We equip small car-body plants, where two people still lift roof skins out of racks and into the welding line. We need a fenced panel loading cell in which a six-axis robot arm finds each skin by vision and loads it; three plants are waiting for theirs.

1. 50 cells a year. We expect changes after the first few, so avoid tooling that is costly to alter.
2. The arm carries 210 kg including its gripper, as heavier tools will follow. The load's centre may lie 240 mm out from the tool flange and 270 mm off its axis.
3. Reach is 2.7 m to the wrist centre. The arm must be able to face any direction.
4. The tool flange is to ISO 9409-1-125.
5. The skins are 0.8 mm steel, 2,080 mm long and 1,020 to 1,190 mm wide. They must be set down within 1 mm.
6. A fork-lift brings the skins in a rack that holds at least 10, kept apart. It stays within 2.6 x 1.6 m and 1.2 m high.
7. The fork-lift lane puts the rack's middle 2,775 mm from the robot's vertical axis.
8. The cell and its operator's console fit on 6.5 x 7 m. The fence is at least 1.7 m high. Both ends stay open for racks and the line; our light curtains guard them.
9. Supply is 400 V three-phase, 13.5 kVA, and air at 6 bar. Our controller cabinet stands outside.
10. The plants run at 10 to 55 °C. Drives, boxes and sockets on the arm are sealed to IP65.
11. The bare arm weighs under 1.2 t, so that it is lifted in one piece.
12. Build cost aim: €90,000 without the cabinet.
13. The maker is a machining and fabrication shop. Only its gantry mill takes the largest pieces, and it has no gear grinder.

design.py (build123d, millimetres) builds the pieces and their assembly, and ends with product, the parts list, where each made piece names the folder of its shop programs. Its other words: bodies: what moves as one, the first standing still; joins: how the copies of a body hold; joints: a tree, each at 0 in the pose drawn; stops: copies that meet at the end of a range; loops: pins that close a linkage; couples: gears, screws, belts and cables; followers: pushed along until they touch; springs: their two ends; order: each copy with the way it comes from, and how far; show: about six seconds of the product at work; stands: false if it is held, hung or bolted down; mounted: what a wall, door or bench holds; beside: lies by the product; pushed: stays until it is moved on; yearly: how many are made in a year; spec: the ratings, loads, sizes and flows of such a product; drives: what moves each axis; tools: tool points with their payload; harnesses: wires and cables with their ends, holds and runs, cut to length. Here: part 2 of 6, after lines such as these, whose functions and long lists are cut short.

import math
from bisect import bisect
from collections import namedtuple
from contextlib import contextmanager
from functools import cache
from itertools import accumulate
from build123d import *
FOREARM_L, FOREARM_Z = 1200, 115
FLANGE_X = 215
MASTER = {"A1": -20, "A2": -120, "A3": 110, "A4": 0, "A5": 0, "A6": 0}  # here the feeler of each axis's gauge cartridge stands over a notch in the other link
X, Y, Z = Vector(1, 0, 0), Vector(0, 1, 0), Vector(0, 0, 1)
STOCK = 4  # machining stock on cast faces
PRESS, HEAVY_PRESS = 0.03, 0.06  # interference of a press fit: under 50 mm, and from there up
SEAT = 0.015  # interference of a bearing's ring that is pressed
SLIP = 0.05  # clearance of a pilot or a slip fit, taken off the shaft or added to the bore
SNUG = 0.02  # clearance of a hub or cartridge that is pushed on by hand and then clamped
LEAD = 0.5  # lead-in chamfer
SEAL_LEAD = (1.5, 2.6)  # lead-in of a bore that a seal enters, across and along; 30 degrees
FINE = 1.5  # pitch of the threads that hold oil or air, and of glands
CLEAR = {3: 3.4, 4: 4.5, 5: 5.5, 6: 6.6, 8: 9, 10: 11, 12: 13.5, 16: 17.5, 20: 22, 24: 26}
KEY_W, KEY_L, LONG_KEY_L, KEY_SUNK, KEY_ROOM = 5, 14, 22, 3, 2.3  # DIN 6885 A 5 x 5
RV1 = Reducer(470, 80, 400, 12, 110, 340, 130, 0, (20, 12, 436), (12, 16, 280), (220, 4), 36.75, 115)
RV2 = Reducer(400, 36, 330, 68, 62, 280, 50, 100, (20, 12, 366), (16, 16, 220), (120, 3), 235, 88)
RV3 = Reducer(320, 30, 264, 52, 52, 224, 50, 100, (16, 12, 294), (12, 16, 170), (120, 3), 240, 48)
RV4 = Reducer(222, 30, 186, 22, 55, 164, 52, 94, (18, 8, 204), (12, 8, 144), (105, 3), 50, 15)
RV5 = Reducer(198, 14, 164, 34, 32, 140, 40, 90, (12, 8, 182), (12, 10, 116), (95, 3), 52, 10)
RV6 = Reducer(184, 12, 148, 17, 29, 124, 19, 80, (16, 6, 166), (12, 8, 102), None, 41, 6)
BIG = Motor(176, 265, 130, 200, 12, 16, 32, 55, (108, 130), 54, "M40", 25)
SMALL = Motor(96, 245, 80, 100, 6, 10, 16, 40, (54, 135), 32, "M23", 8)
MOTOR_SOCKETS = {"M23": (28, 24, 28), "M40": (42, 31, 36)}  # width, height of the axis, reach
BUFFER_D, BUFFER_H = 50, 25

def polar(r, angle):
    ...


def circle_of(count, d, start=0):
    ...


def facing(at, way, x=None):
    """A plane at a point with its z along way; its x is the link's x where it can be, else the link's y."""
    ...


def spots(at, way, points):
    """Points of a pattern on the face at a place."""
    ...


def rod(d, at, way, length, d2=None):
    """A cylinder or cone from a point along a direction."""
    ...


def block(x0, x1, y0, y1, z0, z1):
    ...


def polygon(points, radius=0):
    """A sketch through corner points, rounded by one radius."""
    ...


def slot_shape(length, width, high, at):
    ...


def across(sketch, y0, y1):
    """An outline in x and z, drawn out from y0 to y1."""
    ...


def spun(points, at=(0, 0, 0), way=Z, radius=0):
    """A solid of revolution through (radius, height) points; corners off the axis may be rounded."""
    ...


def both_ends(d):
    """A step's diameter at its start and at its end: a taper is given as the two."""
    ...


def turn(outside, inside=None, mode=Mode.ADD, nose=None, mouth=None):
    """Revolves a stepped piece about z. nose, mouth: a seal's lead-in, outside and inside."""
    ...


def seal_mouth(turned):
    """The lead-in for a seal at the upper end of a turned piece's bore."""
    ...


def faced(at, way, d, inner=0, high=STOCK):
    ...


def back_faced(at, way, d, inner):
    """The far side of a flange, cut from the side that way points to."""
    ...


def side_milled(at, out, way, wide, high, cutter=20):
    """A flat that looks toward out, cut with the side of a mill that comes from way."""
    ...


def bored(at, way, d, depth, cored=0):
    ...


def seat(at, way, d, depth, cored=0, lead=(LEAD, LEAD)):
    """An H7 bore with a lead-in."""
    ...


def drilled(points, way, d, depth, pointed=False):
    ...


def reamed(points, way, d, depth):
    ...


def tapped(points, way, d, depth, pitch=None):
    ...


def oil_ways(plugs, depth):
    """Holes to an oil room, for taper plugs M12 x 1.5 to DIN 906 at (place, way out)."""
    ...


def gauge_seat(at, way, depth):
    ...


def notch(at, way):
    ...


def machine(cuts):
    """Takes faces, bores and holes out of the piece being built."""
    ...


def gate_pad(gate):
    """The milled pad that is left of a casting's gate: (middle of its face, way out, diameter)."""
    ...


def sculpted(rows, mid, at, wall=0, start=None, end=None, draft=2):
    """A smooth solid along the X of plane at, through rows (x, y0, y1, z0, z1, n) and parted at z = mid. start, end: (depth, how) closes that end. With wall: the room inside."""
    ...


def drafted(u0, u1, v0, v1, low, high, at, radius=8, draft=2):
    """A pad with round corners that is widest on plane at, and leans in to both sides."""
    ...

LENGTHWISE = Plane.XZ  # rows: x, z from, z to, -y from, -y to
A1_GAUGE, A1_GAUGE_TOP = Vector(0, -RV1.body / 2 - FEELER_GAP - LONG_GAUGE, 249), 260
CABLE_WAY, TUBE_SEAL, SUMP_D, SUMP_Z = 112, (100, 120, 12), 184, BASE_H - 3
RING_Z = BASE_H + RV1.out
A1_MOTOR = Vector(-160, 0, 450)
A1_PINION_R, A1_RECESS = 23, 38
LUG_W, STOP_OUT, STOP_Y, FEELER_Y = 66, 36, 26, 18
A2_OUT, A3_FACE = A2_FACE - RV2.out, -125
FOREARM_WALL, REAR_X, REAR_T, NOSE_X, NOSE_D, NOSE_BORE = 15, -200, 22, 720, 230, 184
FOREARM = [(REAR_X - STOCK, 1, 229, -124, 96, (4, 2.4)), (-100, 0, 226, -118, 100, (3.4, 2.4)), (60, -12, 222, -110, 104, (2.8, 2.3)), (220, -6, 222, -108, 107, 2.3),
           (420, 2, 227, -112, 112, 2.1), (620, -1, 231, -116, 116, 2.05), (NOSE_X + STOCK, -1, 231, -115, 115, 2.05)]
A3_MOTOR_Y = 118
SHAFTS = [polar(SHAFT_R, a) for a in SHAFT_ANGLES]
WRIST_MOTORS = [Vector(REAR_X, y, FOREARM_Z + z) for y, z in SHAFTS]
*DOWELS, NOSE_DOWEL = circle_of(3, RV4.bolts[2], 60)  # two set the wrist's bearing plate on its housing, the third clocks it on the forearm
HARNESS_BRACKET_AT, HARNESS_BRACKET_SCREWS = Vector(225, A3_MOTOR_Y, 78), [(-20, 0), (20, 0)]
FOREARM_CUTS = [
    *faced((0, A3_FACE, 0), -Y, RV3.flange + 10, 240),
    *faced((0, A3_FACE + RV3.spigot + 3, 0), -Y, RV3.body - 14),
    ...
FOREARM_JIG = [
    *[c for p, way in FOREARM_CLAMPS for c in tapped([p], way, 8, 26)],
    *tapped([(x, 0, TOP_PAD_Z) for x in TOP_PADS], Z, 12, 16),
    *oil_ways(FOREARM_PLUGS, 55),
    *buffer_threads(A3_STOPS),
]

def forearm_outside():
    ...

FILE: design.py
@cache
def forearm_room():
    """The cored inside: open at the nose and at the three motor seats, with the A3 input's tunnel across it."""
    with BuildPart() as room:
        add(sculpted(FOREARM, 0, LENGTHWISE, FOREARM_WALL))
        add(block(REAR_X + REAR_T, NOSE_X - 36, -200, 200, -200, 300), mode=Mode.INTERSECT)
        add(spun([(0, -60), (146, -60), (146, 0), (138, 62), (112, 100), (0, 100)], way=Y))
        add(rod(RV3.flange + 4, (0, A3_FACE + RV3.spigot + 17, 0), -Y, 80), mode=Mode.SUBTRACT)
        add(rod(256, (0, A3_MOTOR_Y - 20, 0), Y, 60), mode=Mode.SUBTRACT)
        add([rod(30, p, -Y, 34) for p in spots((0, A3_MOTOR_Y, 0), Y, circle_of(4, BIG.circle, 45))], mode=Mode.SUBTRACT)
        add(rod(76, (0, -100, 0), Y, 220), mode=Mode.SUBTRACT)
        add(rod(NOSE_BORE - 6, (NOSE_X - 40, 0, FOREARM_Z), X, 50))
        add([rod(SMALL.pilot - 8, p + X * (REAR_T + 2), -X, REAR_T + 12) for p in WRIST_MOTORS])
    return room.part


def forearm_pocket():
    return rod(RV3.body - 2 * STOCK, (0, A3_FACE - STOCK - 1, 0), Y, RV3.spigot + 4, RV3.body - 13)


def forearm_tunnel():
    return rod(56, (0, -90, 0), Y, 225)


@cache
def make_forearm():
    with BuildPart() as forearm:
        add(forearm_outside())
        add(forearm_room(), mode=Mode.SUBTRACT)
        add(forearm_pocket(), mode=Mode.SUBTRACT)
        add(forearm_tunnel(), mode=Mode.SUBTRACT)
        machine(FOREARM_CUTS)
        machine(FOREARM_JIG)
    return forearm.part


HARNESS_BRACKET, HARNESS_BRACKET_T = [(-49, -15), (45, -15), (65, 8), (65, 48), (37, 66), (-49, 50)], 6
HARNESS_BRACKET_CUTS = [*tapped([(-30, 33, HARNESS_BRACKET_T)], Z, 8, HARNESS_BRACKET_T + 3), *drilled([(*p, HARNESS_BRACKET_T) for p in HARNESS_BRACKET_SCREWS], Z, CLEAR[8], HARNESS_BRACKET_T + 1)]


@cache
def make_harness_bracket():
    with BuildPart() as bracket:
        extrude(polygon(HARNESS_BRACKET, 8), HARNESS_BRACKET_T, dir=Z)
        machine(HARNESS_BRACKET_CUTS)
    return bracket.part


# ---------------------------------------------------------------- Wrist body and swing housing (origin at the wrist centre)
A4_FACE = -370
NECK_X = A4_FACE + RV4.out
NECK_FLANGE_D, NECK_FLANGE_T, NECK_BORE, NECK_SEAT_X = 168, 16, 84, -62
NECK = [(61, NECK_X + NECK_FLANGE_T), (55, -220), (52, -140), (52, -30)]
KNUCKLE_D, KNUCKLE_Y, JOURNAL_Y = 142, 56, -80
MITRE_ROOM_D, MITRE_ROOM_L = 81, 32  # bored beyond the neck bush's seat, so that the large mitre gear runs clear of the cast wall
CARTRIDGE_D, CARTRIDGE_FLANGE_D, CARTRIDGE_SCREWS = 55, 75, circle_of(4, 66, 45)
KNUCKLE_SCREWS = [p for p in circle_of(RV5.studs[0], RV5.studs[2]) if p[0] > -40]
A5_BUFFERS = [(Vector(-157, 0, 53 * s), Z * s) for s in (1, -1)]
WRIST_GATE = (X * (KNUCKLE_D / 2 + 1), X, 22)
WRIST_CUTS = [
    *faced((0, KNUCKLE_Y, 0), Y, KNUCKLE_D + 8),
    *seat((0, KNUCKLE_Y, 0), Y, 90, 8, cored=84),
    *faced((0, JOURNAL_Y, 0), -Y, 96),
    *seat((0, JOURNAL_Y, 0), -Y, CARTRIDGE_D, 40, cored=48, lead=SEAL_LEAD),
    *tapped(spots((0, JOURNAL_Y, 0), -Y, CARTRIDGE_SCREWS), -Y, 4, 9),
    *[c for p in spots((0, -KNUCKLE_Y, 0), -Y, KNUCKLE_SCREWS) for c in bored(p, -Y, 18, 16)],
    *[c for y, way in ((16 - KNUCKLE_Y, -Y), (KNUCKLE_Y, Y)) for c in drilled(spots((0, y, 0), way, KNUCKLE_SCREWS), way, CLEAR[10], KNUCKLE_Y - 6)],
    *faced((NECK_X, 0, 0), -X, NECK_FLANGE_D + 10),
    *back_faced((NECK_X + NECK_FLANGE_T, 0, 0), -X, NECK_FLANGE_D + 4, 126),
    *bored((NECK_SEAT_X - 30, 0, 0), -X, NECK_BORE, 30, cored=NECK_BORE - 4),
    *bored((NECK_SEAT_X, 0, 0), -X, MITRE_ROOM_D, MITRE_ROOM_L, cored=MITRE_ROOM_D - 3),
    *seat((NECK_X, 0, 0), -X, RV4.pilot, 8, cored=NECK_BORE + 1),
    *drilled(spots((NECK_X, 0, 0), -X, circle_of(RV4.studs[0], RV4.studs[2])), -X, CLEAR[8], NECK_FLANGE_T + 1),
]
A4_GAUGE_X, A5_GAUGE_X, A6_GAUGE_X = NECK_X + NECK_FLANGE_T / 2, -58, FLANGE_X - 9
BRACKET_L, BRACKET_W, BRACKET_T, BRACKET_SCREWS = 72, 28, 12, [(0, 8.5), (0, -8.5)]  # A4's and A6's cartridges stand on brackets
WRIST_JIG = [*[c for p, way in A5_BUFFERS for c in tapped([p], way, 5, 12)], *notch((A4_GAUGE_X, 0, -NECK_FLANGE_D / 2), -Z), *notch((A5_GAUGE_X, 2 - KNUCKLE_Y, 0), -Y)]


@cache
def wrist_body_outside():
    with BuildPart() as wrist:
        add(spun([(0, NECK[0][1]), *NECK, (0, NECK[-1][1])], way=X, radius=600))
        add(spun([(0, -STOCK), (NECK_FLANGE_D / 2, -STOCK), (NECK_FLANGE_D / 2, NECK_FLANGE_T + 2), (0, NECK_FLANGE_T + 12)], (NECK_X, 0, 0), X))
        add(gate_pad(WRIST_GATE))
        r = KNUCKLE_D / 2
        add(spun([(0, JOURNAL_Y - STOCK), (42, JOURNAL_Y - STOCK), (43, -KNUCKLE_Y), (r, 3 - KNUCKLE_Y), (r, KNUCKLE_Y + STOCK), (0, KNUCKLE_Y + STOCK)], way=Y, radius=3))
    return wrist.part


@cache
def wrist_body_room():
    with BuildPart() as room:
        r = NECK_BORE / 2
        add(spun([(0, NECK_X - STOCK - 1), (r + 1.5, NECK_X - STOCK - 1), (r + 1.5, NECK_SEAT_X - 30), (r - 2, NECK_SEAT_X - 22), (r - 1.5, -18), (0, -18)], way=X))
        add(rod(84, (0, -42, 0), Y, 43 + KNUCKLE_Y + STOCK))
        add(rod(50, (0, -30, 0), -Y, 65))
    return room.part


@cache
def make_wrist_body():
    with BuildPart() as wrist:
        add(wrist_body_outside())
        add(wrist_body_room(), mode=Mode.SUBTRACT)
        machine(WRIST_CUTS)
        machine(WRIST_JIG)
    return wrist.part


A5_FACE = KNUCKLE_Y + RV5.out
A6_FACE, CROSS_X, CASE_Y, FORK_Y = 168, 112, -94, 60
SWING_R, SWING_RIM = 116, A5_FACE - 0.3
CASE_SCREWS = [(112, 48), (149, 27), (149, -27), (112, -48)]
COVER_SCREWS = [(17, 72), (-62, 42), (-62, -42), (17, -72)]
A5_BOLTS = circle_of(RV5.bolts[0], RV5.bolts[2], 15)
A6_BRACKET = Vector(A6_GAUGE_X - BRACKET_L, 108, 0)
SWING_CUTS = [
    *faced(A6_BRACKET, Y, 38, high=12), *tapped(spots(A6_BRACKET, Y, BRACKET_SCREWS), Y, 5, 11),
    *faced((0, SWING_RIM, 0), Y, 2 * SWING_R + 2, 150, high=32),
    *bored((0, SWING_RIM, 0), Y, RV5.flange + 2, SWING_RIM - A5_FACE + RV5.thick, cored=RV5.body - 10),
    *seat((0, A5_FACE - RV5.thick, 0), Y, RV5.body + 2 * SLIP, 18, cored=RV5.body - 14),
    *tapped(spots((0, A5_FACE - RV5.thick, 0), Y, A5_BOLTS), Y, 8, 17),
    *faced((CROSS_X + 12, CASE_Y, 0), -Y, 170),
    *bored((CROSS_X, CASE_Y, 0), -Y, CARTRIDGE_FLANGE_D + 1, JOURNAL_Y - CASE_Y, cored=48),
    *seat((CROSS_X, JOURNAL_Y, 0), -Y, CARTRIDGE_D, 42, cored=48, lead=SEAL_LEAD),
    *tapped(spots((CROSS_X, JOURNAL_Y, 0), -Y, CARTRIDGE_SCREWS), -Y, 4, 9),
    *tapped([(x, CASE_Y, z) for x, z in CASE_SCREWS], -Y, 8, 16),
    *faced((A6_FACE, 0, 0), X, 240, 120),
    *seat((A6_FACE, 0, 0), X, RV6.body + 2 * SLIP, RV6.spigot + 1, cored=56, lead=SEAL_LEAD),
    *tapped(spots((A6_FACE, 0, 0), X, circle_of(RV6.bolts[0], RV6.bolts[2], 11.25)), X, 6, 15),
]
SWING_GATE = (Vector(-SWING_R - 1, 74, 0), -X, 22)
SWING_PLUG = (Vector(121, 0, -56), -Z)
SWING_JIG = oil_ways([SWING_PLUG], 32)
CAP = [(SWING_R - 0.5, -STOCK), (112, 12), (98, 38), (66, 61), (0, 72)]
CAP_ROOM = [(RV5.body / 2 - STOCK, -STOCK - 1), (RV5.body / 2 - STOCK - 1, 38), (50, 53), (0, 58)]
CAP_SEAT, CAP_PLUG = 14, Z * (CAP[-1][1] - 2)
CAP_CUTS = [
    *faced((0, 0, 0), -Z, 2 * SWING_R + 6, 150),
    *seat((0, 0, 0), -Z, RV5.body + 2 * SLIP, RV5.spigot + 2, cored=RV5.body - 12, lead=SEAL_LEAD),
    *drilled([(*p, 0) for p in A5_BOLTS], -Z, CLEAR[8], CAP_SEAT + 1),
    *[c for p in A5_BOLTS for c in faced((*p, CAP_SEAT), Z, 15, high=38)],
    *faced(CAP_PLUG, Z, 22), *tapped([CAP_PLUG], Z, 12, 16, FINE),
]


@cache
def swing_outside():
    with BuildPart() as swing:
        add(spun([(0, FORK_Y), (SWING_R - 5, FORK_Y), (SWING_R, FORK_Y + 3), (SWING_R, SWING_RIM + STOCK), (0, SWING_RIM + STOCK)], way=Y))
        add(gate_pad(SWING_GATE))
        add(spun([(0, 132), (80, 136), (RV6.flange / 2, 144), (RV6.flange / 2, A6_FACE + STOCK), (0, A6_FACE + STOCK)], way=X, radius=5))
        add(across(polygon([(68, 20), (68, -20), (106, -60), (161, -60), (161, 60), (106, 60)], 12), CASE_Y - STOCK, -FORK_Y))
        nose = [(CROSS_X + x, z) for x, z in (polar(36, 145), polar(36, 180), polar(36, 215))]
        with BuildSketch(Plane.XZ.offset(62)):
            with BuildLine():
                ThreePointArc(*nose)
                Polyline(nose[2], (110, -56), (150, -56), (150, 56), (110, 56), nose[0])
            make_face()
        extrude(amount=130, dir=Y)
        add(sculpted([(40, 61, 140, -84, 84, 3), (100, 61, 122, -70, 70, 3), (160, 40, 90, -52, 52, 2.5)], 0, Plane.XY))
        add(drafted(A6_BRACKET.X - 24, A6_BRACKET.X + 11, 86, A6_BRACKET.Y + STOCK, -14, 14, Plane.XY, 3))
    return swing.part


@cache
def swing_room():
    r, flange, rim = RV5.body / 2 - STOCK, A5_FACE - RV5.thick + STOCK, SWING_RIM + STOCK
    return spun([(0, FORK_Y - 1), (r, FORK_Y - 1), (r, flange), (RV5.flange / 2 - 3, flange), (RV5.flange / 2 - 3, rim), (SWING_R - 3, rim), (SWING_R - 3, 150), (0, 150)], way=Y)


@cache
def swing_gear_room():
    with BuildPart() as room:
        add(rod(57, (CROSS_X, -40, 0), Y, 72))
        add(rod(50, (CROSS_X, -30, 0), -Y, 70))
        add(rod(58, (CROSS_X + 8, 0, 0), X, 40))
        add(rod(RV6.body - 2 * STOCK, (A6_FACE - RV6.spigot + 3, 0, 0), X, RV6.spigot + 2))
    return room.part


@cache
def make_swing_housing():
    with BuildPart() as swing:
        add(swing_outside())
        add(swing_room(), mode=Mode.SUBTRACT)
        add(swing_gear_room(), mode=Mode.SUBTRACT)
        machine(SWING_CUTS)
        machine(SWING_JIG)
    return swing.part


@cache
def wrist_cap_outside():
    with BuildPart() as cap:
        with BuildSketch(Plane.XZ):
            with BuildLine():
                Spline(*CAP, tangents=[(-0.1, 1), (-1, 0)])
                Polyline(CAP[-1], (0, -STOCK), CAP[0])
            make_face()
        revolve(axis=Axis.Z)
    return cap.part


def wrist_cap_room():
    return spun([(0, CAP_ROOM[0][1]), *CAP_ROOM], radius=15)


@cache
def make_wrist_cap():
    with BuildPart() as cap:
        add(wrist_cap_outside())
        add(wrist_cap_room(), mode=Mode.SUBTRACT)
        machine(CAP_CUTS)
    return cap.part


# ---------------------------------------------------------------- Standard parts
HEAD_D = {3: 5.5, 4: 7, 5: 8.5, 6: 10, 8: 13, 10: 16, 12: 18, 16: 24}
HEX_KEY = {3: 2.5, 4: 3, 5: 4, 6: 5, 8: 6, 10: 8, 12: 10, 16: 14}
GROOVE_DEEP, GROOVE_W = 0.75, {2: 3, 3: 4, 4: 5.2}  # an O-ring's groove: depth as a share of the cord, and width by cord
BEARINGS = {"6903": (17, 21.2, 30, 7), "6202": (15, 21.7, 35, 11), "6007": (35, 43.7, 62, 14), "NNF 5008": (40, 49, 68, 38), "NNF 5010": (50, 60, 80, 40)}  # bore, inner ring, outside, width
TAPER = (17, 40, 13.25, 12, 11)  # tapered roller bearing 30203: bore, outside, width, cone, cup
NEEDLE, SHIM = (20, 24, 13), (15.1, 21, 2)  # needle cage K 20 x 24 x 13, and support washer DIN 988
RACEWAY = NEEDLE[1] + SNUG
JOURNAL_BEARING = (45, 52, 12)  # drawn-cup needle bearing HK 4512, DIN 618: the far bearing of the wrist's fork
SNAP_RING, SNAP_GROOVE_W, SNAP_GAP = (31.6, 36.2, 1.5), 1.6, 6  # snap ring SB 35 as it lies in its groove: bore, outside, thickness
SHAFT_NUTS = {"KM3": (17, 1, 28, 5), "KM7": (35, 1.5, 52, 8)}  # DIN 981: thread, pitch, outside, width


@cache
def make_cap_screw(d, length):
    """ISO 4762, class 12.9."""
    with BuildPart() as screw:
        turn((-length, (d, 0), (HEAD_D[d], d)))
        with BuildSketch(Plane.XY.offset(d)):
            RegularPolygon(HEX_KEY[d] / 2, 6, major_radius=False)
        extrude(amount=-0.55 * d, mode=Mode.SUBTRACT)
    return screw.part


@cache
def make_set_screw(d, length):
    """ISO 4026."""
    with BuildPart() as screw:
        turn((-length, (d, 0)))
        with BuildSketch():
            RegularPolygon(d / 4, 6, major_radius=False)
        extrude(amount=-0.6 * d, mode=Mode.SUBTRACT)
    return screw.part


@cache
def make_hex_bolt(d, length, flats, high):
    """ISO 4017, and hexagon plugs and valves."""
    with BuildPart() as bolt:
        with BuildSketch():
            RegularPolygon(flats / 2, 6, major_radius=False)
        extrude(amount=high)
        Cylinder(d / 2, length, align=(Align.CENTER, Align.CENTER, Align.MAX))
    return bolt.part


@cache
def make_oil_plug():
    """DIN 906 M12 x 1.5; its taper is drawn straight"""
    with BuildPart() as plug:
        turn((-8, (12, 0)))
        with BuildSketch():
            RegularPolygon(3, 6, major_radius=False)
        extrude(amount=-5, mode=Mode.SUBTRACT)
    return plug.part


@cache
def make_nut(d, flats, high, collar=0):
    """A plain nut, or with a collar ISO 7040."""
    with BuildPart() as nut:
        with BuildSketch():
            RegularPolygon(flats / 2, 6, major_radius=False)
            Circle(d / 2, mode=Mode.SUBTRACT)
        extrude(amount=high)
        if collar:
            turn((high - 1, (flats - 1, high + collar)), (high - 1, (d, high + collar)))
    return nut.part


@cache
def make_ring(bore, outside, width):
    """A bearing's ring, a needle cage, a spacer or a round tube."""
    with BuildPart() as ring:
        with BuildSketch():
            Circle(outside / 2)
            if bore:
                Circle(bore / 2, mode=Mode.SUBTRACT)
        extrude(amount=width)
    return ring.part


@cache
def make_snap_ring():
    with BuildPart() as ring:
        add(make_ring(*SNAP_RING))
        add(block(0, SNAP_RING[1], -SNAP_GAP / 2, SNAP_GAP / 2, -1, SNAP_RING[2] + 1), mode=Mode.SUBTRACT)
    return ring.part


@cache
def make_pin(d, length):
    with BuildPart() as pin:
        turn((0, (d, length)))
    return pin.part


@cache
def make_diamond_pin(d, length, seated):
    """A locating pin that is relieved along x, so that the pitch of its holes needn't match."""
    with BuildPart() as pin:
        turn((0, (d + SEAT, seated), (0.995 * d, length)))
        with BuildSketch(Plane.XY.offset(seated)):
            Circle(d)
            add(polygon([(0.38 * d, 0), (0, 0.65 * d), (-0.38 * d, 0), (0, -0.65 * d)]), mode=Mode.SUBTRACT)
        extrude(amount=length, mode=Mode.SUBTRACT)
    return pin.part


@cache
def make_grommet(hole, bore, panel, outside, lip):
    with BuildPart() as grommet:
        with Locations((0, 0, lip / 2), (0, 0, -panel - lip / 2)):
            Cylinder(outside / 2, lip)
        fillet(grommet.edges(), 0.4 * lip)
        with Locations((0, 0, -panel / 2)):
            Cylinder(hole / 2, panel)
            Cylinder(bore / 2, panel + 2 * lip, mode=Mode.SUBTRACT)
        fillet([e for e in grommet.edges().filter_by(GeomType.CIRCLE) if abs(e.radius - bore / 2) < 0.01], 0.2 * lip)
    return grommet.part


def race(size, play, mode):
    """The balls or rollers of a bearing, as one ring"""
    bore, ring, outside, width = BEARINGS[size]
    ball = (outside - bore) / 4
    with Locations((0, 0, width / 2)):
        Torus(ring / 2 + ball / 3, ball / 2 + play, mode=mode)


@cache
def make_inner_ring(size):
    bore, ring, _, width = BEARINGS[size]
    with BuildPart() as inner:
        add(make_ring(bore, ring, width))
        race(size, 0.1, Mode.SUBTRACT)
    return inner.part


@cache
def make_outer_ring(size):
    bore, ring, outside, width = BEARINGS[size]
    with BuildPart() as outer:
        add(make_ring(outside + bore - ring, outside, width))
        add(Pos(0, 0, 0.4) * make_ring(ring + 0.4, outside, width - 0.8))
        race(size, 0, Mode.ADD)
    return outer.part


@cache
def make_taper_cone():
    """With its rollers as one ring"""
    bore, _, _, width, _ = TAPER
    with BuildPart() as cone:
        revolve(Plane.XZ * polygon([(bore / 2, 0), (13.5, 0), (13.5, 2), (17.75, 2), (15.5, 11), (12, 11), (12, width), (bore / 2, width)]), Axis.Z)
    return cone.part


@cache
def make_taper_cup():
    _, outside, width, _, cup_width = TAPER
    with BuildPart() as cup:
        revolve(Plane.XZ * polygon([(17.7, width - cup_width), (outside / 2, width - cup_width), (outside / 2, width), (14.95, width)]), Axis.Z)
    return cup.part


@cache
def make_shaft_nut(size):
    d, _, outside, width = SHAFT_NUTS[size]
    with BuildPart() as nut:
        add(make_ring(d, outside, width))
        with PolarLocations(outside / 2, 4):
            Box(4, 4, 2 * width, mode=Mode.SUBTRACT)
    return nut.part


@cache
def make_lip_seal(bore, outside, width):
    """DIN 3760 A."""
    a, b = bore / 2, outside / 2
    with BuildPart() as seal:
        revolve(Plane.XZ * polygon([(a + 0.8, 0), (b, 0), (b, width), (b - (b - a) / 3, width), ((a + b) / 2, width / 3), (a + (b - a) / 3, width), (a, width), (a, width * 0.7)]), Axis.Z)
    return seal.part


@cache
def make_o_ring(bore, cord):
    with BuildPart() as ring:
        Torus((bore + cord) / 2, cord / 2)
    return ring.part


def face_groove(ring, z):
    """The groove of an O-ring (bore, cord) in a face at z: it squeezes the cord by a quarter, and is filled to 80% at most."""
    bore, cord = ring
    add(Pos(0, 0, z - GROOVE_DEEP * cord) * make_ring(bore + cord - GROOVE_W[cord], bore + cord + GROOVE_W[cord], cord), mode=Mode.SUBTRACT)


def key_shape(d, z, length=KEY_L):
    """A key as it lies in a shaft along z, on its +x side."""
    return slot_shape(length, KEY_W, KEY_W, facing((d / 2 - KEY_SUNK, 0, z), X, Z))


@cache
def make_key(length):
    with BuildPart() as key:
        with BuildSketch(facing((0, 0, 0), X, Z)):
            SlotOverall(length, KEY_W)
        extrude(amount=KEY_W)
    return key.part


def key_at(d, z, *_):
    return Pos(d / 2 - KEY_SUNK, 0, z)


def keyway(d, z0, z1):
    add(block(0, d / 2 + KEY_ROOM, -KEY_W / 2, KEY_W / 2, z0 - 1, z1 + 1), mode=Mode.SUBTRACT)


# Round parts on a threaded stud: thread, its length, steps above the seat, bore
STUDS = {
    "Stop buffer": (10, 15, ((BUFFER_D, BUFFER_H),)), "Wrist buffer": (5, 9, ((20, 9),)), "Network socket": (20, 16, ((26, 4), (12, 14))), "Box vent": (20, 6, ((30, 4), (24, 10))),
    "Breather": (5, 5, ((8, 6),)), "Pressure gauge": (12, 12, ((17, 10), (50, 36))), "Part sensor": (14, 12, ((50, 14), (46, 55))),
    "Approach sensor": (14, 12, ((46, 45), (28, 75), ((28, 65), 98), (65, 112))),
    "Hose fitting": (14, 10, ((18, 6), (14, 16)), 6), "Cable gland": (12, 8, ((17, 5), (15, 18)), 5.8), "Bundle gland": (20, 8, ((26, 6), (24, 22)), 13.5),
    "Air inlet": (20, 16, ((26, 6), (17, 24)), 6), "Stem plug": (14, 10, ((19, 3),)),
}
# Cable clamps: bore, and height of its middle
CLAMPS = {"Base clamp": (43, 105), "Tube clamp": (43, 55), "Hose clamp": (53, 36), "Rocker clamp": (53, 55), "Harness clamp": (35, 30), "Branch clamp": (25, 24), "Small branch clamp": (20, 20), "Bracket clamp": (16, 20),
          "Nose clamp": (23, 45), "Tool line clamp": (23, 24)}
CLAMP_W = 24


@cache
def make_stud_part(d, stud, steps, bore=0):
    with BuildPart() as part:
        turn((-stud, (d, 0), *steps), bore and (-stud, (bore, steps[-1][1])))
    return part.part


@cache
def make_gauge_cartridge(reach):
    """Feeler, guide, thread, collar and cap as one"""
    with BuildPart() as cartridge:
        turn((-reach, (3, 8 - reach), (6, -8), (8, 0), (14, 6), (12, 12), (16, 18)))
    return cartridge.part


@cache
def make_cable_clamp(bore, high):
    with BuildPart() as clamp:
        turn((-10, (8, 0), (16, high)))
        with Locations((0, 0, high)):
            Cylinder(bore / 2 + 5, CLAMP_W, rotation=(0, 90, 0))
            Box(CLAMP_W - 6, bore + 22, 8)
            Cylinder(bore / 2, CLAMP_W, rotation=(0, 90, 0), mode=Mode.SUBTRACT)
    return clamp.part


def zones(rv):
    """Where the spur stage, the holding flange, the discs and the output flange begin; the case's bore; the cranks' circle."""
    return [round(share * (rv.spigot + rv.out) - rv.spigot) for share in (0, 0.14, 0.3, 0.6)], (rv.body + rv.carrier) / 2, (rv.bore + rv.carrier) / 2


def case_end(rv):
    return rv.out - (7 if rv.flange > 300 else 2)


def bolt_face(rv):
    return rv.thick / 2 if rv is RV1 else rv.thick


def case_bolts(rv):
    return circle_of(rv.bolts[0], rv.bolts[2], 180 / rv.bolts[0])


def carrier_cuts(rv):
    return tapped([(*p, rv.out) for p in circle_of(rv.studs[0], rv.studs[2])], Z, rv.studs[1], min(2 * rv.studs[1] + 2, rv.out - zones(rv)[0][3] - 4))


CASE_RING_Z, CASE_CORD = -6, 3  # the O-ring round each case's spigot
# The main reducers are ordered with the mastering notch in their case: diameter, angle, z
CASE_NOTCHES = {RV1: (RV1.body, 90 + MASTER["A1"], RING_Z - A1_GAUGE.Z), RV2: (RV2.flange, -MASTER["A2"], FEELER_Y), RV3: (RV3.flange, 180 + MASTER["A3"], FEELER_Y)}


@cache
def make_reducer_case(rv):
    (back, *_), bore, _ = zones(rv)
    with BuildPart() as case:
        turn((back, (rv.body, 0), (rv.flange, rv.thick), (rv.body, case_end(rv))), (back, (bore, case_end(rv))))
        add(Pos(0, 0, CASE_RING_Z - GROOVE_W[CASE_CORD] / 2) * make_ring(rv.body - 4.7, rv.flange, GROOVE_W[CASE_CORD]), mode=Mode.SUBTRACT)
        machine(drilled([(*p, rv.thick) for p in case_bolts(rv)], Z, CLEAR[rv.bolts[1]], rv.thick + 1))
        if rv is RV1:
            with BuildSketch(Plane.XY.offset(bolt_face(rv))):
                with PolarLocations(rv.bolts[2] / 2 + 15, rv.bolts[0], 180 / rv.bolts[0]):
                    SlotCenterToCenter(30, 30)
            extrude(amount=rv.thick, mode=Mode.SUBTRACT)
        if rv in CASE_NOTCHES:
            d, angle, z = CASE_NOTCHES[rv]
            machine(notch((*polar(d / 2, angle), z), Vector(polar(1, angle))))
    return case.part


@cache
def make_reducer_carrier(rv):
    (_, hold, discs, front), _, cranks = zones(rv)
    web = (rv.carrier - rv.bore) / 2
    top = rv.out + (0 if not rv.pilot else 6 if rv.flange > 200 else 3)
    with BuildPart() as carrier:
        turn((hold, (rv.carrier, discs)), (hold, (rv.bore, discs)))
        turn((front, (rv.carrier, rv.out), *[(rv.pilot - SLIP, top)] * bool(rv.pilot)), (front, (rv.bore, top)))
        with BuildSketch(Plane.XY.offset(discs)):
            with PolarLocations(cranks / 2, 3, 60):
                Circle(0.3 * web)
        extrude(amount=front - discs)
        with BuildSketch(Plane.XY.offset(hold)):
            with PolarLocations(cranks / 2, 3):
                Circle(0.14 * web)
        extrude(amount=front + 1 - hold, mode=Mode.SUBTRACT)
        machine(carrier_cuts(rv))
        if rv.ring:
            face_groove(rv.ring, rv.out)
    return carrier.part


@cache
def make_cycloid_disc(rv):
    (_, _, discs, front), bore, cranks = zones(rv)
    web = (rv.carrier - rv.bore) / 2
    with BuildPart() as disc:
        with BuildSketch():
            with Locations((0, 1)):
                Circle(bore / 2 - 1.5)
            Circle(rv.bore / 2 + 2, mode=Mode.SUBTRACT)
            for angle, share in ((0, 0.2), (60, 0.36)):
                with PolarLocations(cranks / 2, 3, angle):
                    Circle(share * web, mode=Mode.SUBTRACT)
        extrude(amount=(front - discs) / 2 - 0.5)
    return disc.part


@cache
def make_reducer_crank(rv):
    (back, hold, discs, front), _, _ = zones(rv)
    web = (rv.carrier - rv.bore) / 2
    with BuildPart() as crank:
        turn((back + 1, (web + 1, hold - 1), (0.28 * web, discs + 0.5), (0.4 * web, front - 0.5), (0.28 * web, front + 1)))
    return crank.part


def make_main_bearing(rv):
    (_, hold, discs, _), bore, _ = zones(rv)
    return make_ring(rv.carrier + 0.1, bore, discs - hold)


def make_reducer_seal(rv):
    return make_lip_seal(rv.carrier, zones(rv)[1], 12 if rv.flange > 300 else 6)


@cache
def make_input_gear(d, length):
    """The reducer's input gear, keyed on a main motor's shaft and drawn against its end by a screw."""
    with BuildPart() as gear:
        turn((8, (d, length)), (8, (BIG.shaft + 0.02, BIG.reach), (CLEAR[12], GEAR_SCREW_Z), (20, length)))
        add(block(0, BIG.shaft / 2 + 3.3, -5, 5, 7, BIG.reach), mode=Mode.SUBTRACT)
    return gear.part


def input_journals(rv, end, origin=0):
    """Steps of an input shaft that runs in both flanges of the carrier, with a collar between them."""
    _, _, discs, front = zones(rv)[0]
    return (rv.bore - 0.1, origin + discs + 0.2), (rv.bore + 3, origin + front - 0.2), (rv.bore - 0.1, origin + end)


@cache
def make_centre_gear():
    with BuildPart() as gear:
        turn((3 - A1_RECESS, (2 * (-A1_MOTOR.X - A1_PINION_R) - 1, -RV1.spigot - 1), (RV1.bore - 2, zones(RV1)[0][1]), *input_journals(RV1, 70)), (3 - A1_RECESS, (104, 70)))
    return gear.part


@cache
def make_input_shaft(steps, key, bore=0):
    """The keyed input shaft of a wrist reducer."""
    with BuildPart() as shaft:
        turn(steps, (steps[0], (bore, steps[-1][1])))
        add(key_shape(*key))
    return shaft.part


# ---------------------------------------------------------------- Servo motors (inside
MOTOR_RINGS, GEAR_SCREW_Z = {BIG: (140, 3), SMALL: (84, 2)}, BIG.reach + 8
MOTOR_PILOT_H, MOTOR_SEAL = 3.5, (BIG.shaft, 47, 7)  # the main motors' shafts stand in the reducers' oil, behind a lip seal to DIN 3760
MOTOR_SEAL_Z = MOTOR_PILOT_H - MOTOR_SEAL[2]
ROTOR_CUTS = tapped([(0, 0, BIG.reach)], Z, 12, 28)  # centre hole DIN 332 DR M12


def motor_stack(m):
    """Where the front bearing, the winding, the rear bearing, the brake and the resolver end, from the flange back."""
    front = -round(0.08 * m.length)
    winding = front - m.rotor[1] - 20
    return front, winding, winding - 12, round(-0.88 * m.length), 6 - m.length


def motor_bore(m):
    return round(0.82 * m.side)

@cache
def make_motor_housing(m):
    front, winding, bearing, brake, resolver = motor_stack(m)
    seam, head = round(-0.52 * m.length), HEAD_D[m.screw // 2]
    with BuildPart() as housing:
        with BuildSketch():
            Rectangle(m.side, m.side)
            Circle(m.circle / 2 + m.screw + 1, mode=Mode.INTERSECT)
        extrude(amount=-m.lug)
        for top, bottom, inset in ((-m.lug, front - 8, 0), (front - 8, seam, 3), (seam, seam - 2, 6), (seam - 2, winding, 3), (winding, brake - 6, 0)):
            with BuildSketch(Plane.XY.offset(top)):
                Rectangle(m.side - inset, m.side - inset)
                Rectangle(m.side + 14 - inset, m.side + 14 - inset, rotation=45, mode=Mode.INTERSECT)
                with PolarLocations(m.circle / 2, 4, 45):
                    Circle(HEAD_D[m.screw] / 2 + 2, mode=Mode.SUBTRACT)
            extrude(amount=bottom - top)
        turn((-m.length, (0.62 * m.side, brake - 10), (0.8 * m.side, brake)))
        add(Pos(0, 0, -m.length) * make_ring(0.36 * m.side, 0.4 * m.side, 1.5), mode=Mode.SUBTRACT)
        # Heads of the screws that hold the rear shield and the resolver's cover
        for z, r, start in ((brake - 6, 0.48, 22.5), (brake - 10, 0.355, 45)):
            with BuildSketch(Plane.XY.offset(z)):
                with PolarLocations(r * m.side, 4, start):
                    Circle(head / 2)
                    RegularPolygon(0.29 * head, 6, mode=Mode.SUBTRACT)
            extrude(amount=-m.screw / 2)
        # Ribs on the three free sides of the brake's housing
        with BuildSketch(Plane.XY.offset(brake - 6)):
            with PolarLocations(m.side / 2, 3, 90, 270), GridLocations(0, m.side / 11, 1, 5):
                Rectangle(m.side / 22, m.side / 22)
        extrude(amount=bearing - brake + 6, mode=Mode.SUBTRACT)
        turn((-1, (m.pilot, MOTOR_PILOT_H)))
        turn((resolver, (0.5 * m.side, brake), (motor_bore(m), bearing), (2.2 * m.shaft, winding), (motor_bore(m), front), (2.2 * m.shaft, front + 12), (m.shaft + 0.2, 5)), mode=Mode.SUBTRACT)
        machine(bored(Z * MOTOR_PILOT_H, Z, *MOTOR_SEAL[1:]) * (m is BIG))
        machine(drilled([(*p, 0) for p in circle_of(4, m.circle, 45)], Z, CLEAR[m.screw], m.lug + 1))
        face_groove(MOTOR_RINGS[m], 0)
    return housing.part


@cache
def make_motor_rotor(m):
    front, winding, _, _, resolver = motor_stack(m)
    with BuildPart() as rotor:
        turn((resolver + 2, (m.shaft, winding + 10), (m.rotor[0], front - 10), (m.shaft, m.reach)))
        add(key_shape(m.shaft, m.reach - 13) if m is SMALL else block(0, m.shaft / 2 + 3, -5, 5, 14, m.reach - 5))
        machine(ROTOR_CUTS * (m is BIG))
    return rotor.part


@cache
def make_motor_stator(m):
    front, winding, *_ = motor_stack(m)
    d, gap = motor_bore(m), m.rotor[0] + 1.6
    with BuildPart() as stator:
        turn((winding + 1, (d - 6, winding + 10), (d, front - 10), (d - 6, front - 1)), (winding + 1, (gap + 4, winding + 10), (gap, front - 10), (gap + 4, front - 1)))
    return stator.part


def make_motor_bearing(m):
    return make_ring(m.shaft + SLIP, 2.2 * m.shaft, 12)


def make_resolver(m):
    return make_ring(m.shaft + 1, 0.5 * m.side, 18)


def make_motor_brake(m):
    return make_ring(m.shaft + 1, motor_bore(m), motor_stack(m)[2] - motor_stack(m)[3] - 2)


@cache
def make_motor_socket(size):
    """An angled socket, which swivels on its motor."""
    wide, high, reach = MOTOR_SOCKETS[size]
    with BuildPart() as socket:
        Box(wide, wide, 4, align=(Align.CENTER, Align.CENTER, Align.MIN))
        Cylinder(wide / 2 - 3, high, align=(Align.CENTER, Align.CENTER, Align.MIN))
        add(rod(wide - 2, (-wide / 2, 0, high), X, wide / 2 + reach))
    return socket.part


# ---------------------------------------------------------------- Wrist drive train
MODULE, PINION_TEETH, WHEEL_TEETH, TRANSFER_TEETH, BACKLASH = 2, 17, 51, 28, 0.12  # the teeth are hobbed to size before hardening, for want of a gear grinder
WHEEL_W, TRANSFER_W = 16, 13
WHEEL_X = {"A4": -426, "A5": -444, "A6": -470}
PLATE_X, PLATE_BACK, GEARS_X, GEARS_END = NOSE_X - FOREARM_L, -495, -472, -408
STUB_X, SPIGOT_L, JOURNAL, PINION_END_D = -528, 28, 17.012, 15.99
WHEEL_TIP_CUT = 0.4  # off the wheels' tip circle, so that the pinions pass with their bearings on
WAVE_WASHER = (25, 29.7, 1.5)  # bore, outside, height as fitted; it presses the sliding outer ring of a pinion's front bearing, and takes up the tolerances of the stack
# A slit coupling slides on by hand and clamps drive shaft and pinion end to end; its friction bears twice the motor's peak
CLAMP_COUPLING_D, CLAMP_COUPLING_L, CLAMP_SLIT, FRONT_STUB_L = 34, 50, 1.5, 27
CLAMP_SCREWS = [Vector(-12, 5, z) for z in (-18, -6, 6, 18)]
CLAMP_COUPLING_CUTS = [c for p in CLAMP_SCREWS for c in bored(p + Y * 12, Y, 9, 12) + drilled([p], Y, CLEAR[5], p.Y) + tapped([p - Y * (p.Y + CLAMP_SLIT / 2)], Y, 5, 14)]
COUPLING_D, COUPLING_HUB_L, COUPLING_GAP = 40, 25, 16  # a backlash-free jaw coupling of size 19, which plugs together and takes up misalignment and growth
HUB_SCREW, HUB_SCREW_L = 5, 10  # both hubs are keyed; the motor's is held by its set screw, the drive shaft's is warmed and shrunk on
HUB_CUTS = tapped([(-COUPLING_D / 2, 0, -COUPLING_HUB_L / 2)], -X, HUB_SCREW, (COUPLING_D - SMALL.shaft) / 2 + 1)
COUPLING_X = REAR_X + SMALL.reach - FOREARM_L
DRIVE_SHAFT_X = COUPLING_X + COUPLING_GAP + COUPLING_HUB_L
DRIVE_SHAFT_L = STUB_X - FRONT_STUB_L - DRIVE_SHAFT_X
MITRE_MODULE = 2.5
LARGE_MITRE, SMALL_MITRE = (30, 13, 35, 50, 52), (20, 10, 17, 27, 35)  # teeth, face, bore, hub, back from the apex
TRANSFER_Z, TRANSFER_HUB, CASE_T, CASE_FLOOR, COVER_T, COVER_SEAT = 104, (26, 15), 25, 9, 12, 6
CONE_Z = (SMALL_MITRE[-1], TRANSFER_Z - TRANSFER_HUB[1])  # the outer faces of a cross shaft's two tapered roller bearings
A6_BEARING_X = WHEEL_X["A6"] - SHAFT_NUTS["KM3"][3] - SHIM[2] - BEARINGS["6202"][3]
SNAP_RING_X = A6_BEARING_X + BEARINGS["6202"][3]  # this bearing locates the A6 shaft both ways, between the floor of its seat and a snap ring
OVAL = ((0, 82), (110, 56))

# Turned pieces: outside, inside, and keys as (diameter, z)
# Gears that are pressed go on at the bench, against a shoulder; those that go on in the closed wrist are pushed on and clamped by a nut
DRIVE_SHAFT = ((8, (30, DRIVE_SHAFT_L - 8)), (8, (26, SPIGOT_L), (25, DRIVE_SHAFT_L - SPIGOT_L), (26, DRIVE_SHAFT_L - 8)))
SHAFT_STUB = ((-COUPLING_HUB_L, (SMALL.shaft + PRESS, 0), (26 - SLIP, SPIGOT_L)), None, ((SMALL.shaft, -13),))
FRONT_STUB = ((-FRONT_STUB_L, (PINION_END_D, 0), (26 - SLIP, SPIGOT_L)), None, ((16, -14),))
# The nuts draw the A5 and A6 wheels up ground tapers of 1 in 10, with 12 and 15 kN. Friction then bears 160 and 100 N m, against peaks of 75 and 60; the keys only back it up
WHEEL_TAPER, TAPER_TOPS = 0.1, {"A5": (39, -427), "A6": (NEEDLE[0], -453)}  # the large end of each: diameter and z


def wheel_taper(axis, *zs):
    d, top = TAPER_TOPS[axis]
    return tuple(round(d - WHEEL_TAPER * (top - z), 2) for z in zs)


def taper_step(axis, start):
    top = TAPER_TOPS[axis][1]
    return wheel_taper(axis, start, top), top


A5_SHAFT = ((-453, (35, -441), taper_step("A5", -441), (40, -76), (35 + SEAT, -36)), (-453, (RACEWAY, -440), (23, -49), (RACEWAY, -36)), ((38, -434.5), (35, -44)))
A6_SHAFT = ((A6_BEARING_X, (15.01, -474.8), (17, -467), taper_step("A6", -467), (NEEDLE[0], -439), (22, -50), (NEEDLE[0], -SMALL_MITRE[-1]), (17 + PRESS, -19.5)), None, ((19, -460.5), (17, -27.5)))
CROSS_SHAFT = ((16, (22, 19.5), (17 + PRESS, CONE_Z[0]), (JOURNAL, CONE_Z[1]), (17 - SNUG, 115), (17, 123)), None, ((17, 27.5), (17, 102, LONG_KEY_L)))
RUN_OUT = 2.25  # from a thread's end to its shoulder
NUT_THREADS = {"A5 shaft": ("KM7", A5_SHAFT[0][0], A5_SHAFT[0][1][1] - RUN_OUT), "A6 shaft": ("KM3", A6_SHAFT[0][1][1], A6_SHAFT[0][2][1] - RUN_OUT),
               "Cross shaft": ("KM3", CROSS_SHAFT[0][-1][1], CROSS_SHAFT[0][-2][1])}
# A cartridge slides into its bore; the shim under its flange sets the mitre gears' backlash, and two threads in the flange jack it out
CARTRIDGE_SHIM_T, CARTRIDGE_FACE, CARTRIDGE_SEAL, CARTRIDGE_SEAL_Z = 0.5, 86, (51, 2.5), 72
CARTRIDGE_NOSE_D = JOURNAL_BEARING[0] - 0.01  # the hardened nose is the journal bearing's raceway, and a short cone eases its root
CARTRIDGE = ((37, (CARTRIDGE_D - SNUG, CARTRIDGE_SEAL_Z - 1.75), (CARTRIDGE_SEAL[0], CARTRIDGE_SEAL_Z + 1.75), (CARTRIDGE_D - SNUG, CARTRIDGE_SHIM_T - JOURNAL_Y), (CARTRIDGE_FLANGE_D, CARTRIDGE_FACE),
              ((47, CARTRIDGE_NOSE_D), CARTRIDGE_FACE + 2), (CARTRIDGE_NOSE_D, CASE_FLOOR - CASE_Y)),
             (37, (TAPER[1] - SEAT, CONE_Z[0] + TAPER[2]), (34, CONE_Z[1] - TAPER[2]), (TAPER[1] - SEAT, CASE_FLOOR - CASE_Y)))
CARTRIDGE_CUTS = [*drilled([(*p, CARTRIDGE_FACE) for p in CARTRIDGE_SCREWS], Z, CLEAR[4], 6), *tapped([(*p, CARTRIDGE_FACE) for p in circle_of(2, 66)], Z, 4, 7)]
NECK_BUSH = ((-92, (NECK_BORE + HEAVY_PRESS, NECK_SEAT_X)), (-92, (56, -76), (BEARINGS["6007"][2] - SEAT, NECK_SEAT_X)))
NECK_BUSH_CUTS = tapped([(*p, NECK_BUSH[0][0]) for p in circle_of(4, 70)], -Z, 6, 10)  # for a puller
# Spacers are ground to their measured length, for the roller bearings' preload and the large mitre gears' backlash: bore, outside, length
SMALL_SPACER, LARGE_SPACER = (17.2, 22, CONE_Z[1] - CONE_Z[0] - 2 * TAPER[3]), (35.2, 40, -NECK_SEAT_X - LARGE_MITRE[-1])
PLATE_RING, COVER_RING, CARTRIDGE_RING, JOURNAL_SEAL = (186, 2), (142, 2), (45, 5), (45, 52, 4)
CASE_BOSS_D, SEAL_BOSS_H, RING_BOSS_H = 57, 7, 4  # the gear case's bosses stand between the cartridges' screws: one holds the journal's seal, the other presses the second cartridge's O-ring
IDLER_SEAT = 6.5  # the idler's pin stands in blind bores of case and cover
IDLER_PIN = ((CASE_FLOOR - CASE_Y - IDLER_SEAT, (NEEDLE[0] + PRESS, CASE_FLOOR - CASE_Y), (NEEDLE[0] - 0.01, CASE_T - CASE_Y + IDLER_SEAT)), None)
BEARING_PLATE = ((PLATE_BACK, (170, PLATE_X - 6), (NOSE_BORE - 2 * SLIP, PLATE_X), (NOSE_D, GEARS_X)), None)
INPUT_HOUSING = ((GEARS_X, (NOSE_D, -400), (226, A4_FACE)), (GEARS_X, (112, GEARS_END), (64, A4_FACE - RV4.spigot - 2), (RV4.body + 2 * SLIP, A4_FACE)))
TOOL_FLANGE_T, TOOL_PILOT, TOOL_STAGGER = FLANGE_X - A6_FACE - RV6.out, 80, 15
TOOL_FLANGE = ((0, (160, TOOL_FLANGE_T)), (0, (TOOL_PILOT, TOOL_FLANGE_T)))  # ISO 9409-1-125: 160 h8, 80 H7
CABLE_TUBE = ((213, (TUBE_SEAL[0] + HEAVY_PRESS, RING_Z + A1_RECESS + 15)), (213, (90, RING_Z + A1_RECESS + 15)))
TUBE_NOSE = (CABLE_TUBE[0][0], 3.5, 9)  # DIN 3760's lead-in for the lip seal
A4_INPUT = ((WHEEL_X["A4"], (54, WHEEL_X["A4"] + WHEEL_W), (60, -402), (RV4.bore - 2, -381), *input_journals(RV4, 40, A4_FACE)), (54, WHEEL_X["A4"] + 8), 42)
A5_INPUT = ((-33, (RV5.bore - 2, -25), *input_journals(RV5, A5_FACE - LARGE_MITRE[-1]), (35 + PRESS, 56)), (35, 44))
A6_INPUT = ((-36.5, (17 + PRESS, CROSS_X + SMALL_MITRE[-1] - A6_FACE), (22, -17.5), (17, -11), *input_journals(RV6, 20)), (17, -28.5))
TOOL_HOLES, TOOL_SCREWS = circle_of(12, 125), circle_of(RV6.studs[0], RV6.studs[2], TOOL_STAGGER)
HOUSING_PLUGS = [(Vector(*polar(NOSE_D / 2, a), -436), Vector(*polar(1, a), 0)) for a in (180, 300)]
A4_BRACKET = Vector(0, -112, A4_GAUGE_X - BRACKET_L)
BEARING_PLATE_CUTS = [
    *[c for p in SHAFTS for c in seat((*p, GEARS_X), Z, 30, 7) + reamed([(*p, GEARS_X - 7)], Z, 24, 16)],
    *seat((0, 0, GEARS_X), Z, BEARINGS["6202"][2] - SEAT, GEARS_X - A6_BEARING_X), *bored((0, 0, A6_BEARING_X), Z, 30, 2),
    *drilled([(*p, GEARS_X) for p in case_bolts(RV4)], Z, CLEAR[8], 9),
    *reamed([(*p, GEARS_X) for p in (*DOWELS, NOSE_DOWEL)], Z, 8, 9),
]
INPUT_HOUSING_CUTS = [
    *[c for p in SHAFTS for c in bored((*p, GEARS_X), -Z, 46, GEARS_END - GEARS_X, cored=1) + seat((*p, GEARS_END), -Z, 30, 7 + WAVE_WASHER[2])],
    *drilled([(*p, GEARS_X) for p in case_bolts(RV4)], -Z, CLEAR[8], 54), *drilled([(*p, A4_FACE) for p in case_bolts(RV4)], Z, CLEAR[8], 52),
    *reamed([(*p, GEARS_X) for p in DOWELS], -Z, 8, 13),
    *side_milled(A4_BRACKET, -Y, Z, 50, 20),
]
INPUT_HOUSING_JIG = oil_ways(HOUSING_PLUGS, 62) + tapped([A4_BRACKET + X * y for _, y in BRACKET_SCREWS], -Y, 5, 11)
TOOL_FLANGE_CUTS = [
    *[c for p in TOOL_SCREWS for c in bored((*p, TOOL_FLANGE_T), Z, 14, 9) + drilled([(*p, 9)], Z, CLEAR[8], 10)],
    *tapped([(*p, TOOL_FLANGE_T) for p in TOOL_HOLES[1:]], Z, 10, TOOL_FLANGE_T + 3),
    *reamed([(*TOOL_HOLES[0], TOOL_FLANGE_T)], Z, 10, 12),
]
TOOL_FLANGE_JIG = notch((0, TOOL_FLANGE[0][1][0] / 2, A6_GAUGE_X - A6_FACE - RV6.out), Y)
BRACKET_CUTS = [*drilled([(*p, BRACKET_T) for p in BRACKET_SCREWS], Z, CLEAR[5], BRACKET_T + 1), *tapped([(BRACKET_L, 0, BRACKET_T)], Z, 8, BRACKET_T + 3)]


def pinion_shaft(axis):
    x = WHEEL_X[axis]
    return (STUB_X, (PINION_END_D, GEARS_X - 7), (JOURNAL, GEARS_X), (20, x), (MODULE * (PINION_TEETH + 2), x + WHEEL_W), (20, GEARS_END), (JOURNAL, GEARS_END + 7)), None, ((16, STUB_X + 13),)


def flank(module, teeth, r):
    """Half the angle, in degrees, that an involute tooth of 20 degrees fills at radius r."""
    involute = lambda a: math.tan(a) - a
    base = module * teeth / 2 * math.cos(math.radians(20))
    return math.degrees((math.pi * module - BACKLASH) / (2 * module * teeth) + involute(math.radians(20)) - involute(math.acos(min(base / r, 1))))


def cut_teeth(teeth, z0, z1):
    pitch = MODULE * teeth / 2
    root, tip = pitch - 1.25 * MODULE, pitch + MODULE + 0.6
    start = max(root, pitch * math.cos(math.radians(20)))
    side = [polar(r, flank(MODULE, teeth, r) - 180 / teeth) for r in (start + (tip - start) * (k / 4) ** 1.5 for k in range(5))]
    foot = polar(root, flank(MODULE, teeth, start) - 180 / teeth)
    other = [(x, -y) for x, y in side]
    with BuildSketch(mode=Mode.PRIVATE) as gap:
        with BuildLine():
            Spline(*side)
            Spline(*other)
            Line(side[-1], other[-1])
            Polyline(side[0], *[foot, (foot[0], -foot[1])] * (start > root), other[0])
        make_face()
    extrude([Pos(0, 0, z0) * Rot(0, 0, (k + 0.5) * 360 / teeth) * gap.face() for k in range(teeth)], z1 - z0, dir=Z, mode=Mode.SUBTRACT)


@cache
def make_turned(outside, inside, keys=(), nose=None, mouth=None):
    """A shaft, pin or bush, with its keyways."""
    with BuildPart() as piece:
        turn(outside, inside, nose=nose, mouth=mouth)
        for key in keys:
            add(key_shape(*key), mode=Mode.SUBTRACT)
    return piece.part


def make_drive_shaft():
    return make_turned(*DRIVE_SHAFT)


def make_a5_shaft():
    return make_turned(*A5_SHAFT)


def make_a6_shaft():
    return make_turned(*A6_SHAFT)


def make_cross_shaft():
    return make_turned(*CROSS_SHAFT)


def make_shaft_stub():
    return make_turned(*SHAFT_STUB)


def make_front_stub():
    return make_turned(*FRONT_STUB)


@cache
def make_bearing_cartridge():
    with BuildPart() as cartridge:
        turn(*CARTRIDGE)
        machine(CARTRIDGE_CUTS)
    return cartridge.part


def make_cartridge_shim():
    return make_disc(CARTRIDGE_FLANGE_D, CARTRIDGE_SHIM_T, CARTRIDGE_D + 0.5, tuple(CARTRIDGE_SCREWS), CLEAR[4])


@cache
def make_neck_bush():
    with BuildPart() as bush:
        turn(*NECK_BUSH)
        machine(NECK_BUSH_CUTS)
    return bush.part


def make_idler_pin():
    return make_turned(*IDLER_PIN)


def make_cable_tube():
    return make_turned(*CABLE_TUBE, nose=TUBE_NOSE)


@cache
def make_pinion_shaft(axis):
    with BuildPart() as shaft:
        add(make_turned(*pinion_shaft(axis)))
        cut_teeth(PINION_TEETH, WHEEL_X[axis], WHEEL_X[axis] + WHEEL_W)
    return shaft.part


def gear_blank(teeth, width, bore, hub=None):
    back = -hub[1] if hub else 0
    return (back, *([(hub[0], 0)] if hub else []), (MODULE * (teeth + 2) - WHEEL_TIP_CUT * (teeth == WHEEL_TEETH), width)), (back, (bore, width))


GEARS = {"A4": (WHEEL_TEETH, WHEEL_W, A4_INPUT[1][0] - PRESS), **{axis: (WHEEL_TEETH, WHEEL_W, wheel_taper(axis, WHEEL_X[axis], WHEEL_X[axis] + WHEEL_W)) for axis in TAPER_TOPS},
         "transfer": (TRANSFER_TEETH, TRANSFER_W, 17, TRANSFER_HUB), "idler": (TRANSFER_TEETH, TRANSFER_W + 0.6, RACEWAY)}


@cache
def make_spur_gear(use):
    teeth, width, bore, *_ = GEARS[use]
    blank = gear_blank(*GEARS[use])
    with BuildPart() as gear:
        turn(*blank)
        cut_teeth(teeth, 0, width)
        if use != "idler":
            keyway(sum(both_ends(bore)) / 2, blank[0][0], width)
    return gear.part


@cache
def make_mitre_gear(teeth, face, bore, hub, back):
    """A stock mitre gear, with the apex of its cone at the origin."""
    m, lean = MITRE_MODULE, math.sqrt(0.5)
    pitch = m * teeth / 2
    cone = pitch / lean
    toe, root = 1 - face / cone, (pitch - 1.25 * m * lean, pitch + 1.25 * m * lean)

    def profile(share):
        side = []
        for h in (-1.5 * m, 0, m):
            along, half = polar(cone + h, flank(m, teeth / lean, cone + h))
            side.append((pitch + (along - cone) * lean, half - 0.08, pitch - (along - cone) * lean))
        a, b = [Vector(p) * share for p in side], [Vector(x, -y, z) * share for x, y, z in side]
        return Wire([Edge.make_three_point_arc(*a), Edge.make_line(a[2], b[2]), Edge.make_three_point_arc(*b[::-1]), Edge.make_line(b[0], a[0])])

    with BuildPart() as gear:
        revolve(Plane.XZ * polygon([(bore / 2, root[1] * toe), (root[0] * toe, root[1] * toe), root, (root[0] - 2, root[1] + 2), (hub / 2, root[1] + 2), (hub / 2, back), (bore / 2, back)]), Axis.Z)
        tooth = Solid.make_loft([profile(toe + 0.005), profile(0.995)], ruled=True)
        with PolarLocations(0, teeth):
            add(tooth)
        keyway(bore, root[1] * toe, back)
    return gear.part


@cache
def make_clamp_coupling():
    half = CLAMP_COUPLING_L / 2
    with BuildPart() as coupling:
        turn((-half, (CLAMP_COUPLING_D, half)), (-half, (16, half)))
        keyway(16, -half, half)
        add(block(-CLAMP_COUPLING_D, 0, -CLAMP_SLIT / 2, CLAMP_SLIT / 2, -half, half), mode=Mode.SUBTRACT)
        machine(CLAMP_COUPLING_CUTS)
    return coupling.part


def coupling_jaws(angles):
    """Sectors of 30 degrees of the coupling's section."""
    with BuildSketch(mode=Mode.PRIVATE) as jaws:
        add([polygon([polar(r, a + t) for r, t in ((10, -15), (COUPLING_D, -15), (COUPLING_D, 15), (10, 15))]) for a in angles])
        Circle(COUPLING_D / 2 - LEAD, mode=Mode.INTERSECT)
    return jaws.sketch


@cache
def make_coupling_hub():
    jaws = coupling_jaws((0, 120, 240))
    with BuildPart() as hub:
        turn((-COUPLING_HUB_L, (COUPLING_D, 0)), (-COUPLING_HUB_L, (SMALL.shaft, 0)))
        keyway(SMALL.shaft, -COUPLING_HUB_L, 0)
        machine(HUB_CUTS)
        extrude(jaws, COUPLING_GAP - 2, dir=Z)
    return hub.part


@cache
def make_coupling_spider():
    legs = coupling_jaws(range(30, 360, 60))
    with BuildPart() as spider:
        with BuildSketch(Plane.XY.offset(1)):
            add(legs)
            RegularPolygon(10, 12, rotation=15)
        extrude(amount=COUPLING_GAP - 2)
    return spider.part


@cache
def make_bearing_plate():
    with BuildPart() as plate:
        turn(*BEARING_PLATE)
        machine(BEARING_PLATE_CUTS)
        add(rod(SNAP_RING[1], Z * SNAP_RING_X, Z, SNAP_GROOVE_W), mode=Mode.SUBTRACT)
        face_groove(PLATE_RING, GEARS_X)
    return plate.part


@cache
def make_input_housing():
    with BuildPart() as housing:
        turn(*INPUT_HOUSING, mouth=seal_mouth(INPUT_HOUSING))
        machine(INPUT_HOUSING_CUTS)
        machine(INPUT_HOUSING_JIG)
    return housing.part


@cache
def make_tool_flange():
    with BuildPart() as flange:
        turn(*TOOL_FLANGE)
        machine(TOOL_FLANGE_CUTS + TOOL_FLANGE_JIG)
    return flange.part


@cache
def make_gauge_bracket():
    with BuildPart() as bracket:
        extrude(polygon([(-8, -BRACKET_W / 2), (BRACKET_L + 9, -9), (BRACKET_L + 9, 9), (-8, BRACKET_W / 2)], 5), BRACKET_T, dir=Z)
        machine(BRACKET_CUTS)
    return bracket.part


GEAR_POCKET_W = 66
GEAR_CASE_CUTS = [
    *seat((0, 0, CASE_FLOOR), Z, JOURNAL_BEARING[1] - HEAVY_PRESS, CASE_FLOOR + SEAL_BOSS_H + 0.5),
    *seat((CROSS_X, 0, CASE_FLOOR), Z, JOURNAL_BEARING[0] + SLIP, CASE_FLOOR + RING_BOSS_H + 0.5),
    *seat((CROSS_X / 2, 0, CASE_FLOOR), Z, NEEDLE[0], IDLER_SEAT),
    *drilled([(*p, CASE_T) for p in CASE_SCREWS], Z, CLEAR[8], CASE_T + 0.5),
    *tapped([(*p, CASE_T) for p in COVER_SCREWS], Z, 8, 17),
    *gauge_seat((A5_GAUGE_X, 0, CASE_T), Z, CASE_T + 0.5),
]
COVER_EDGE = 2
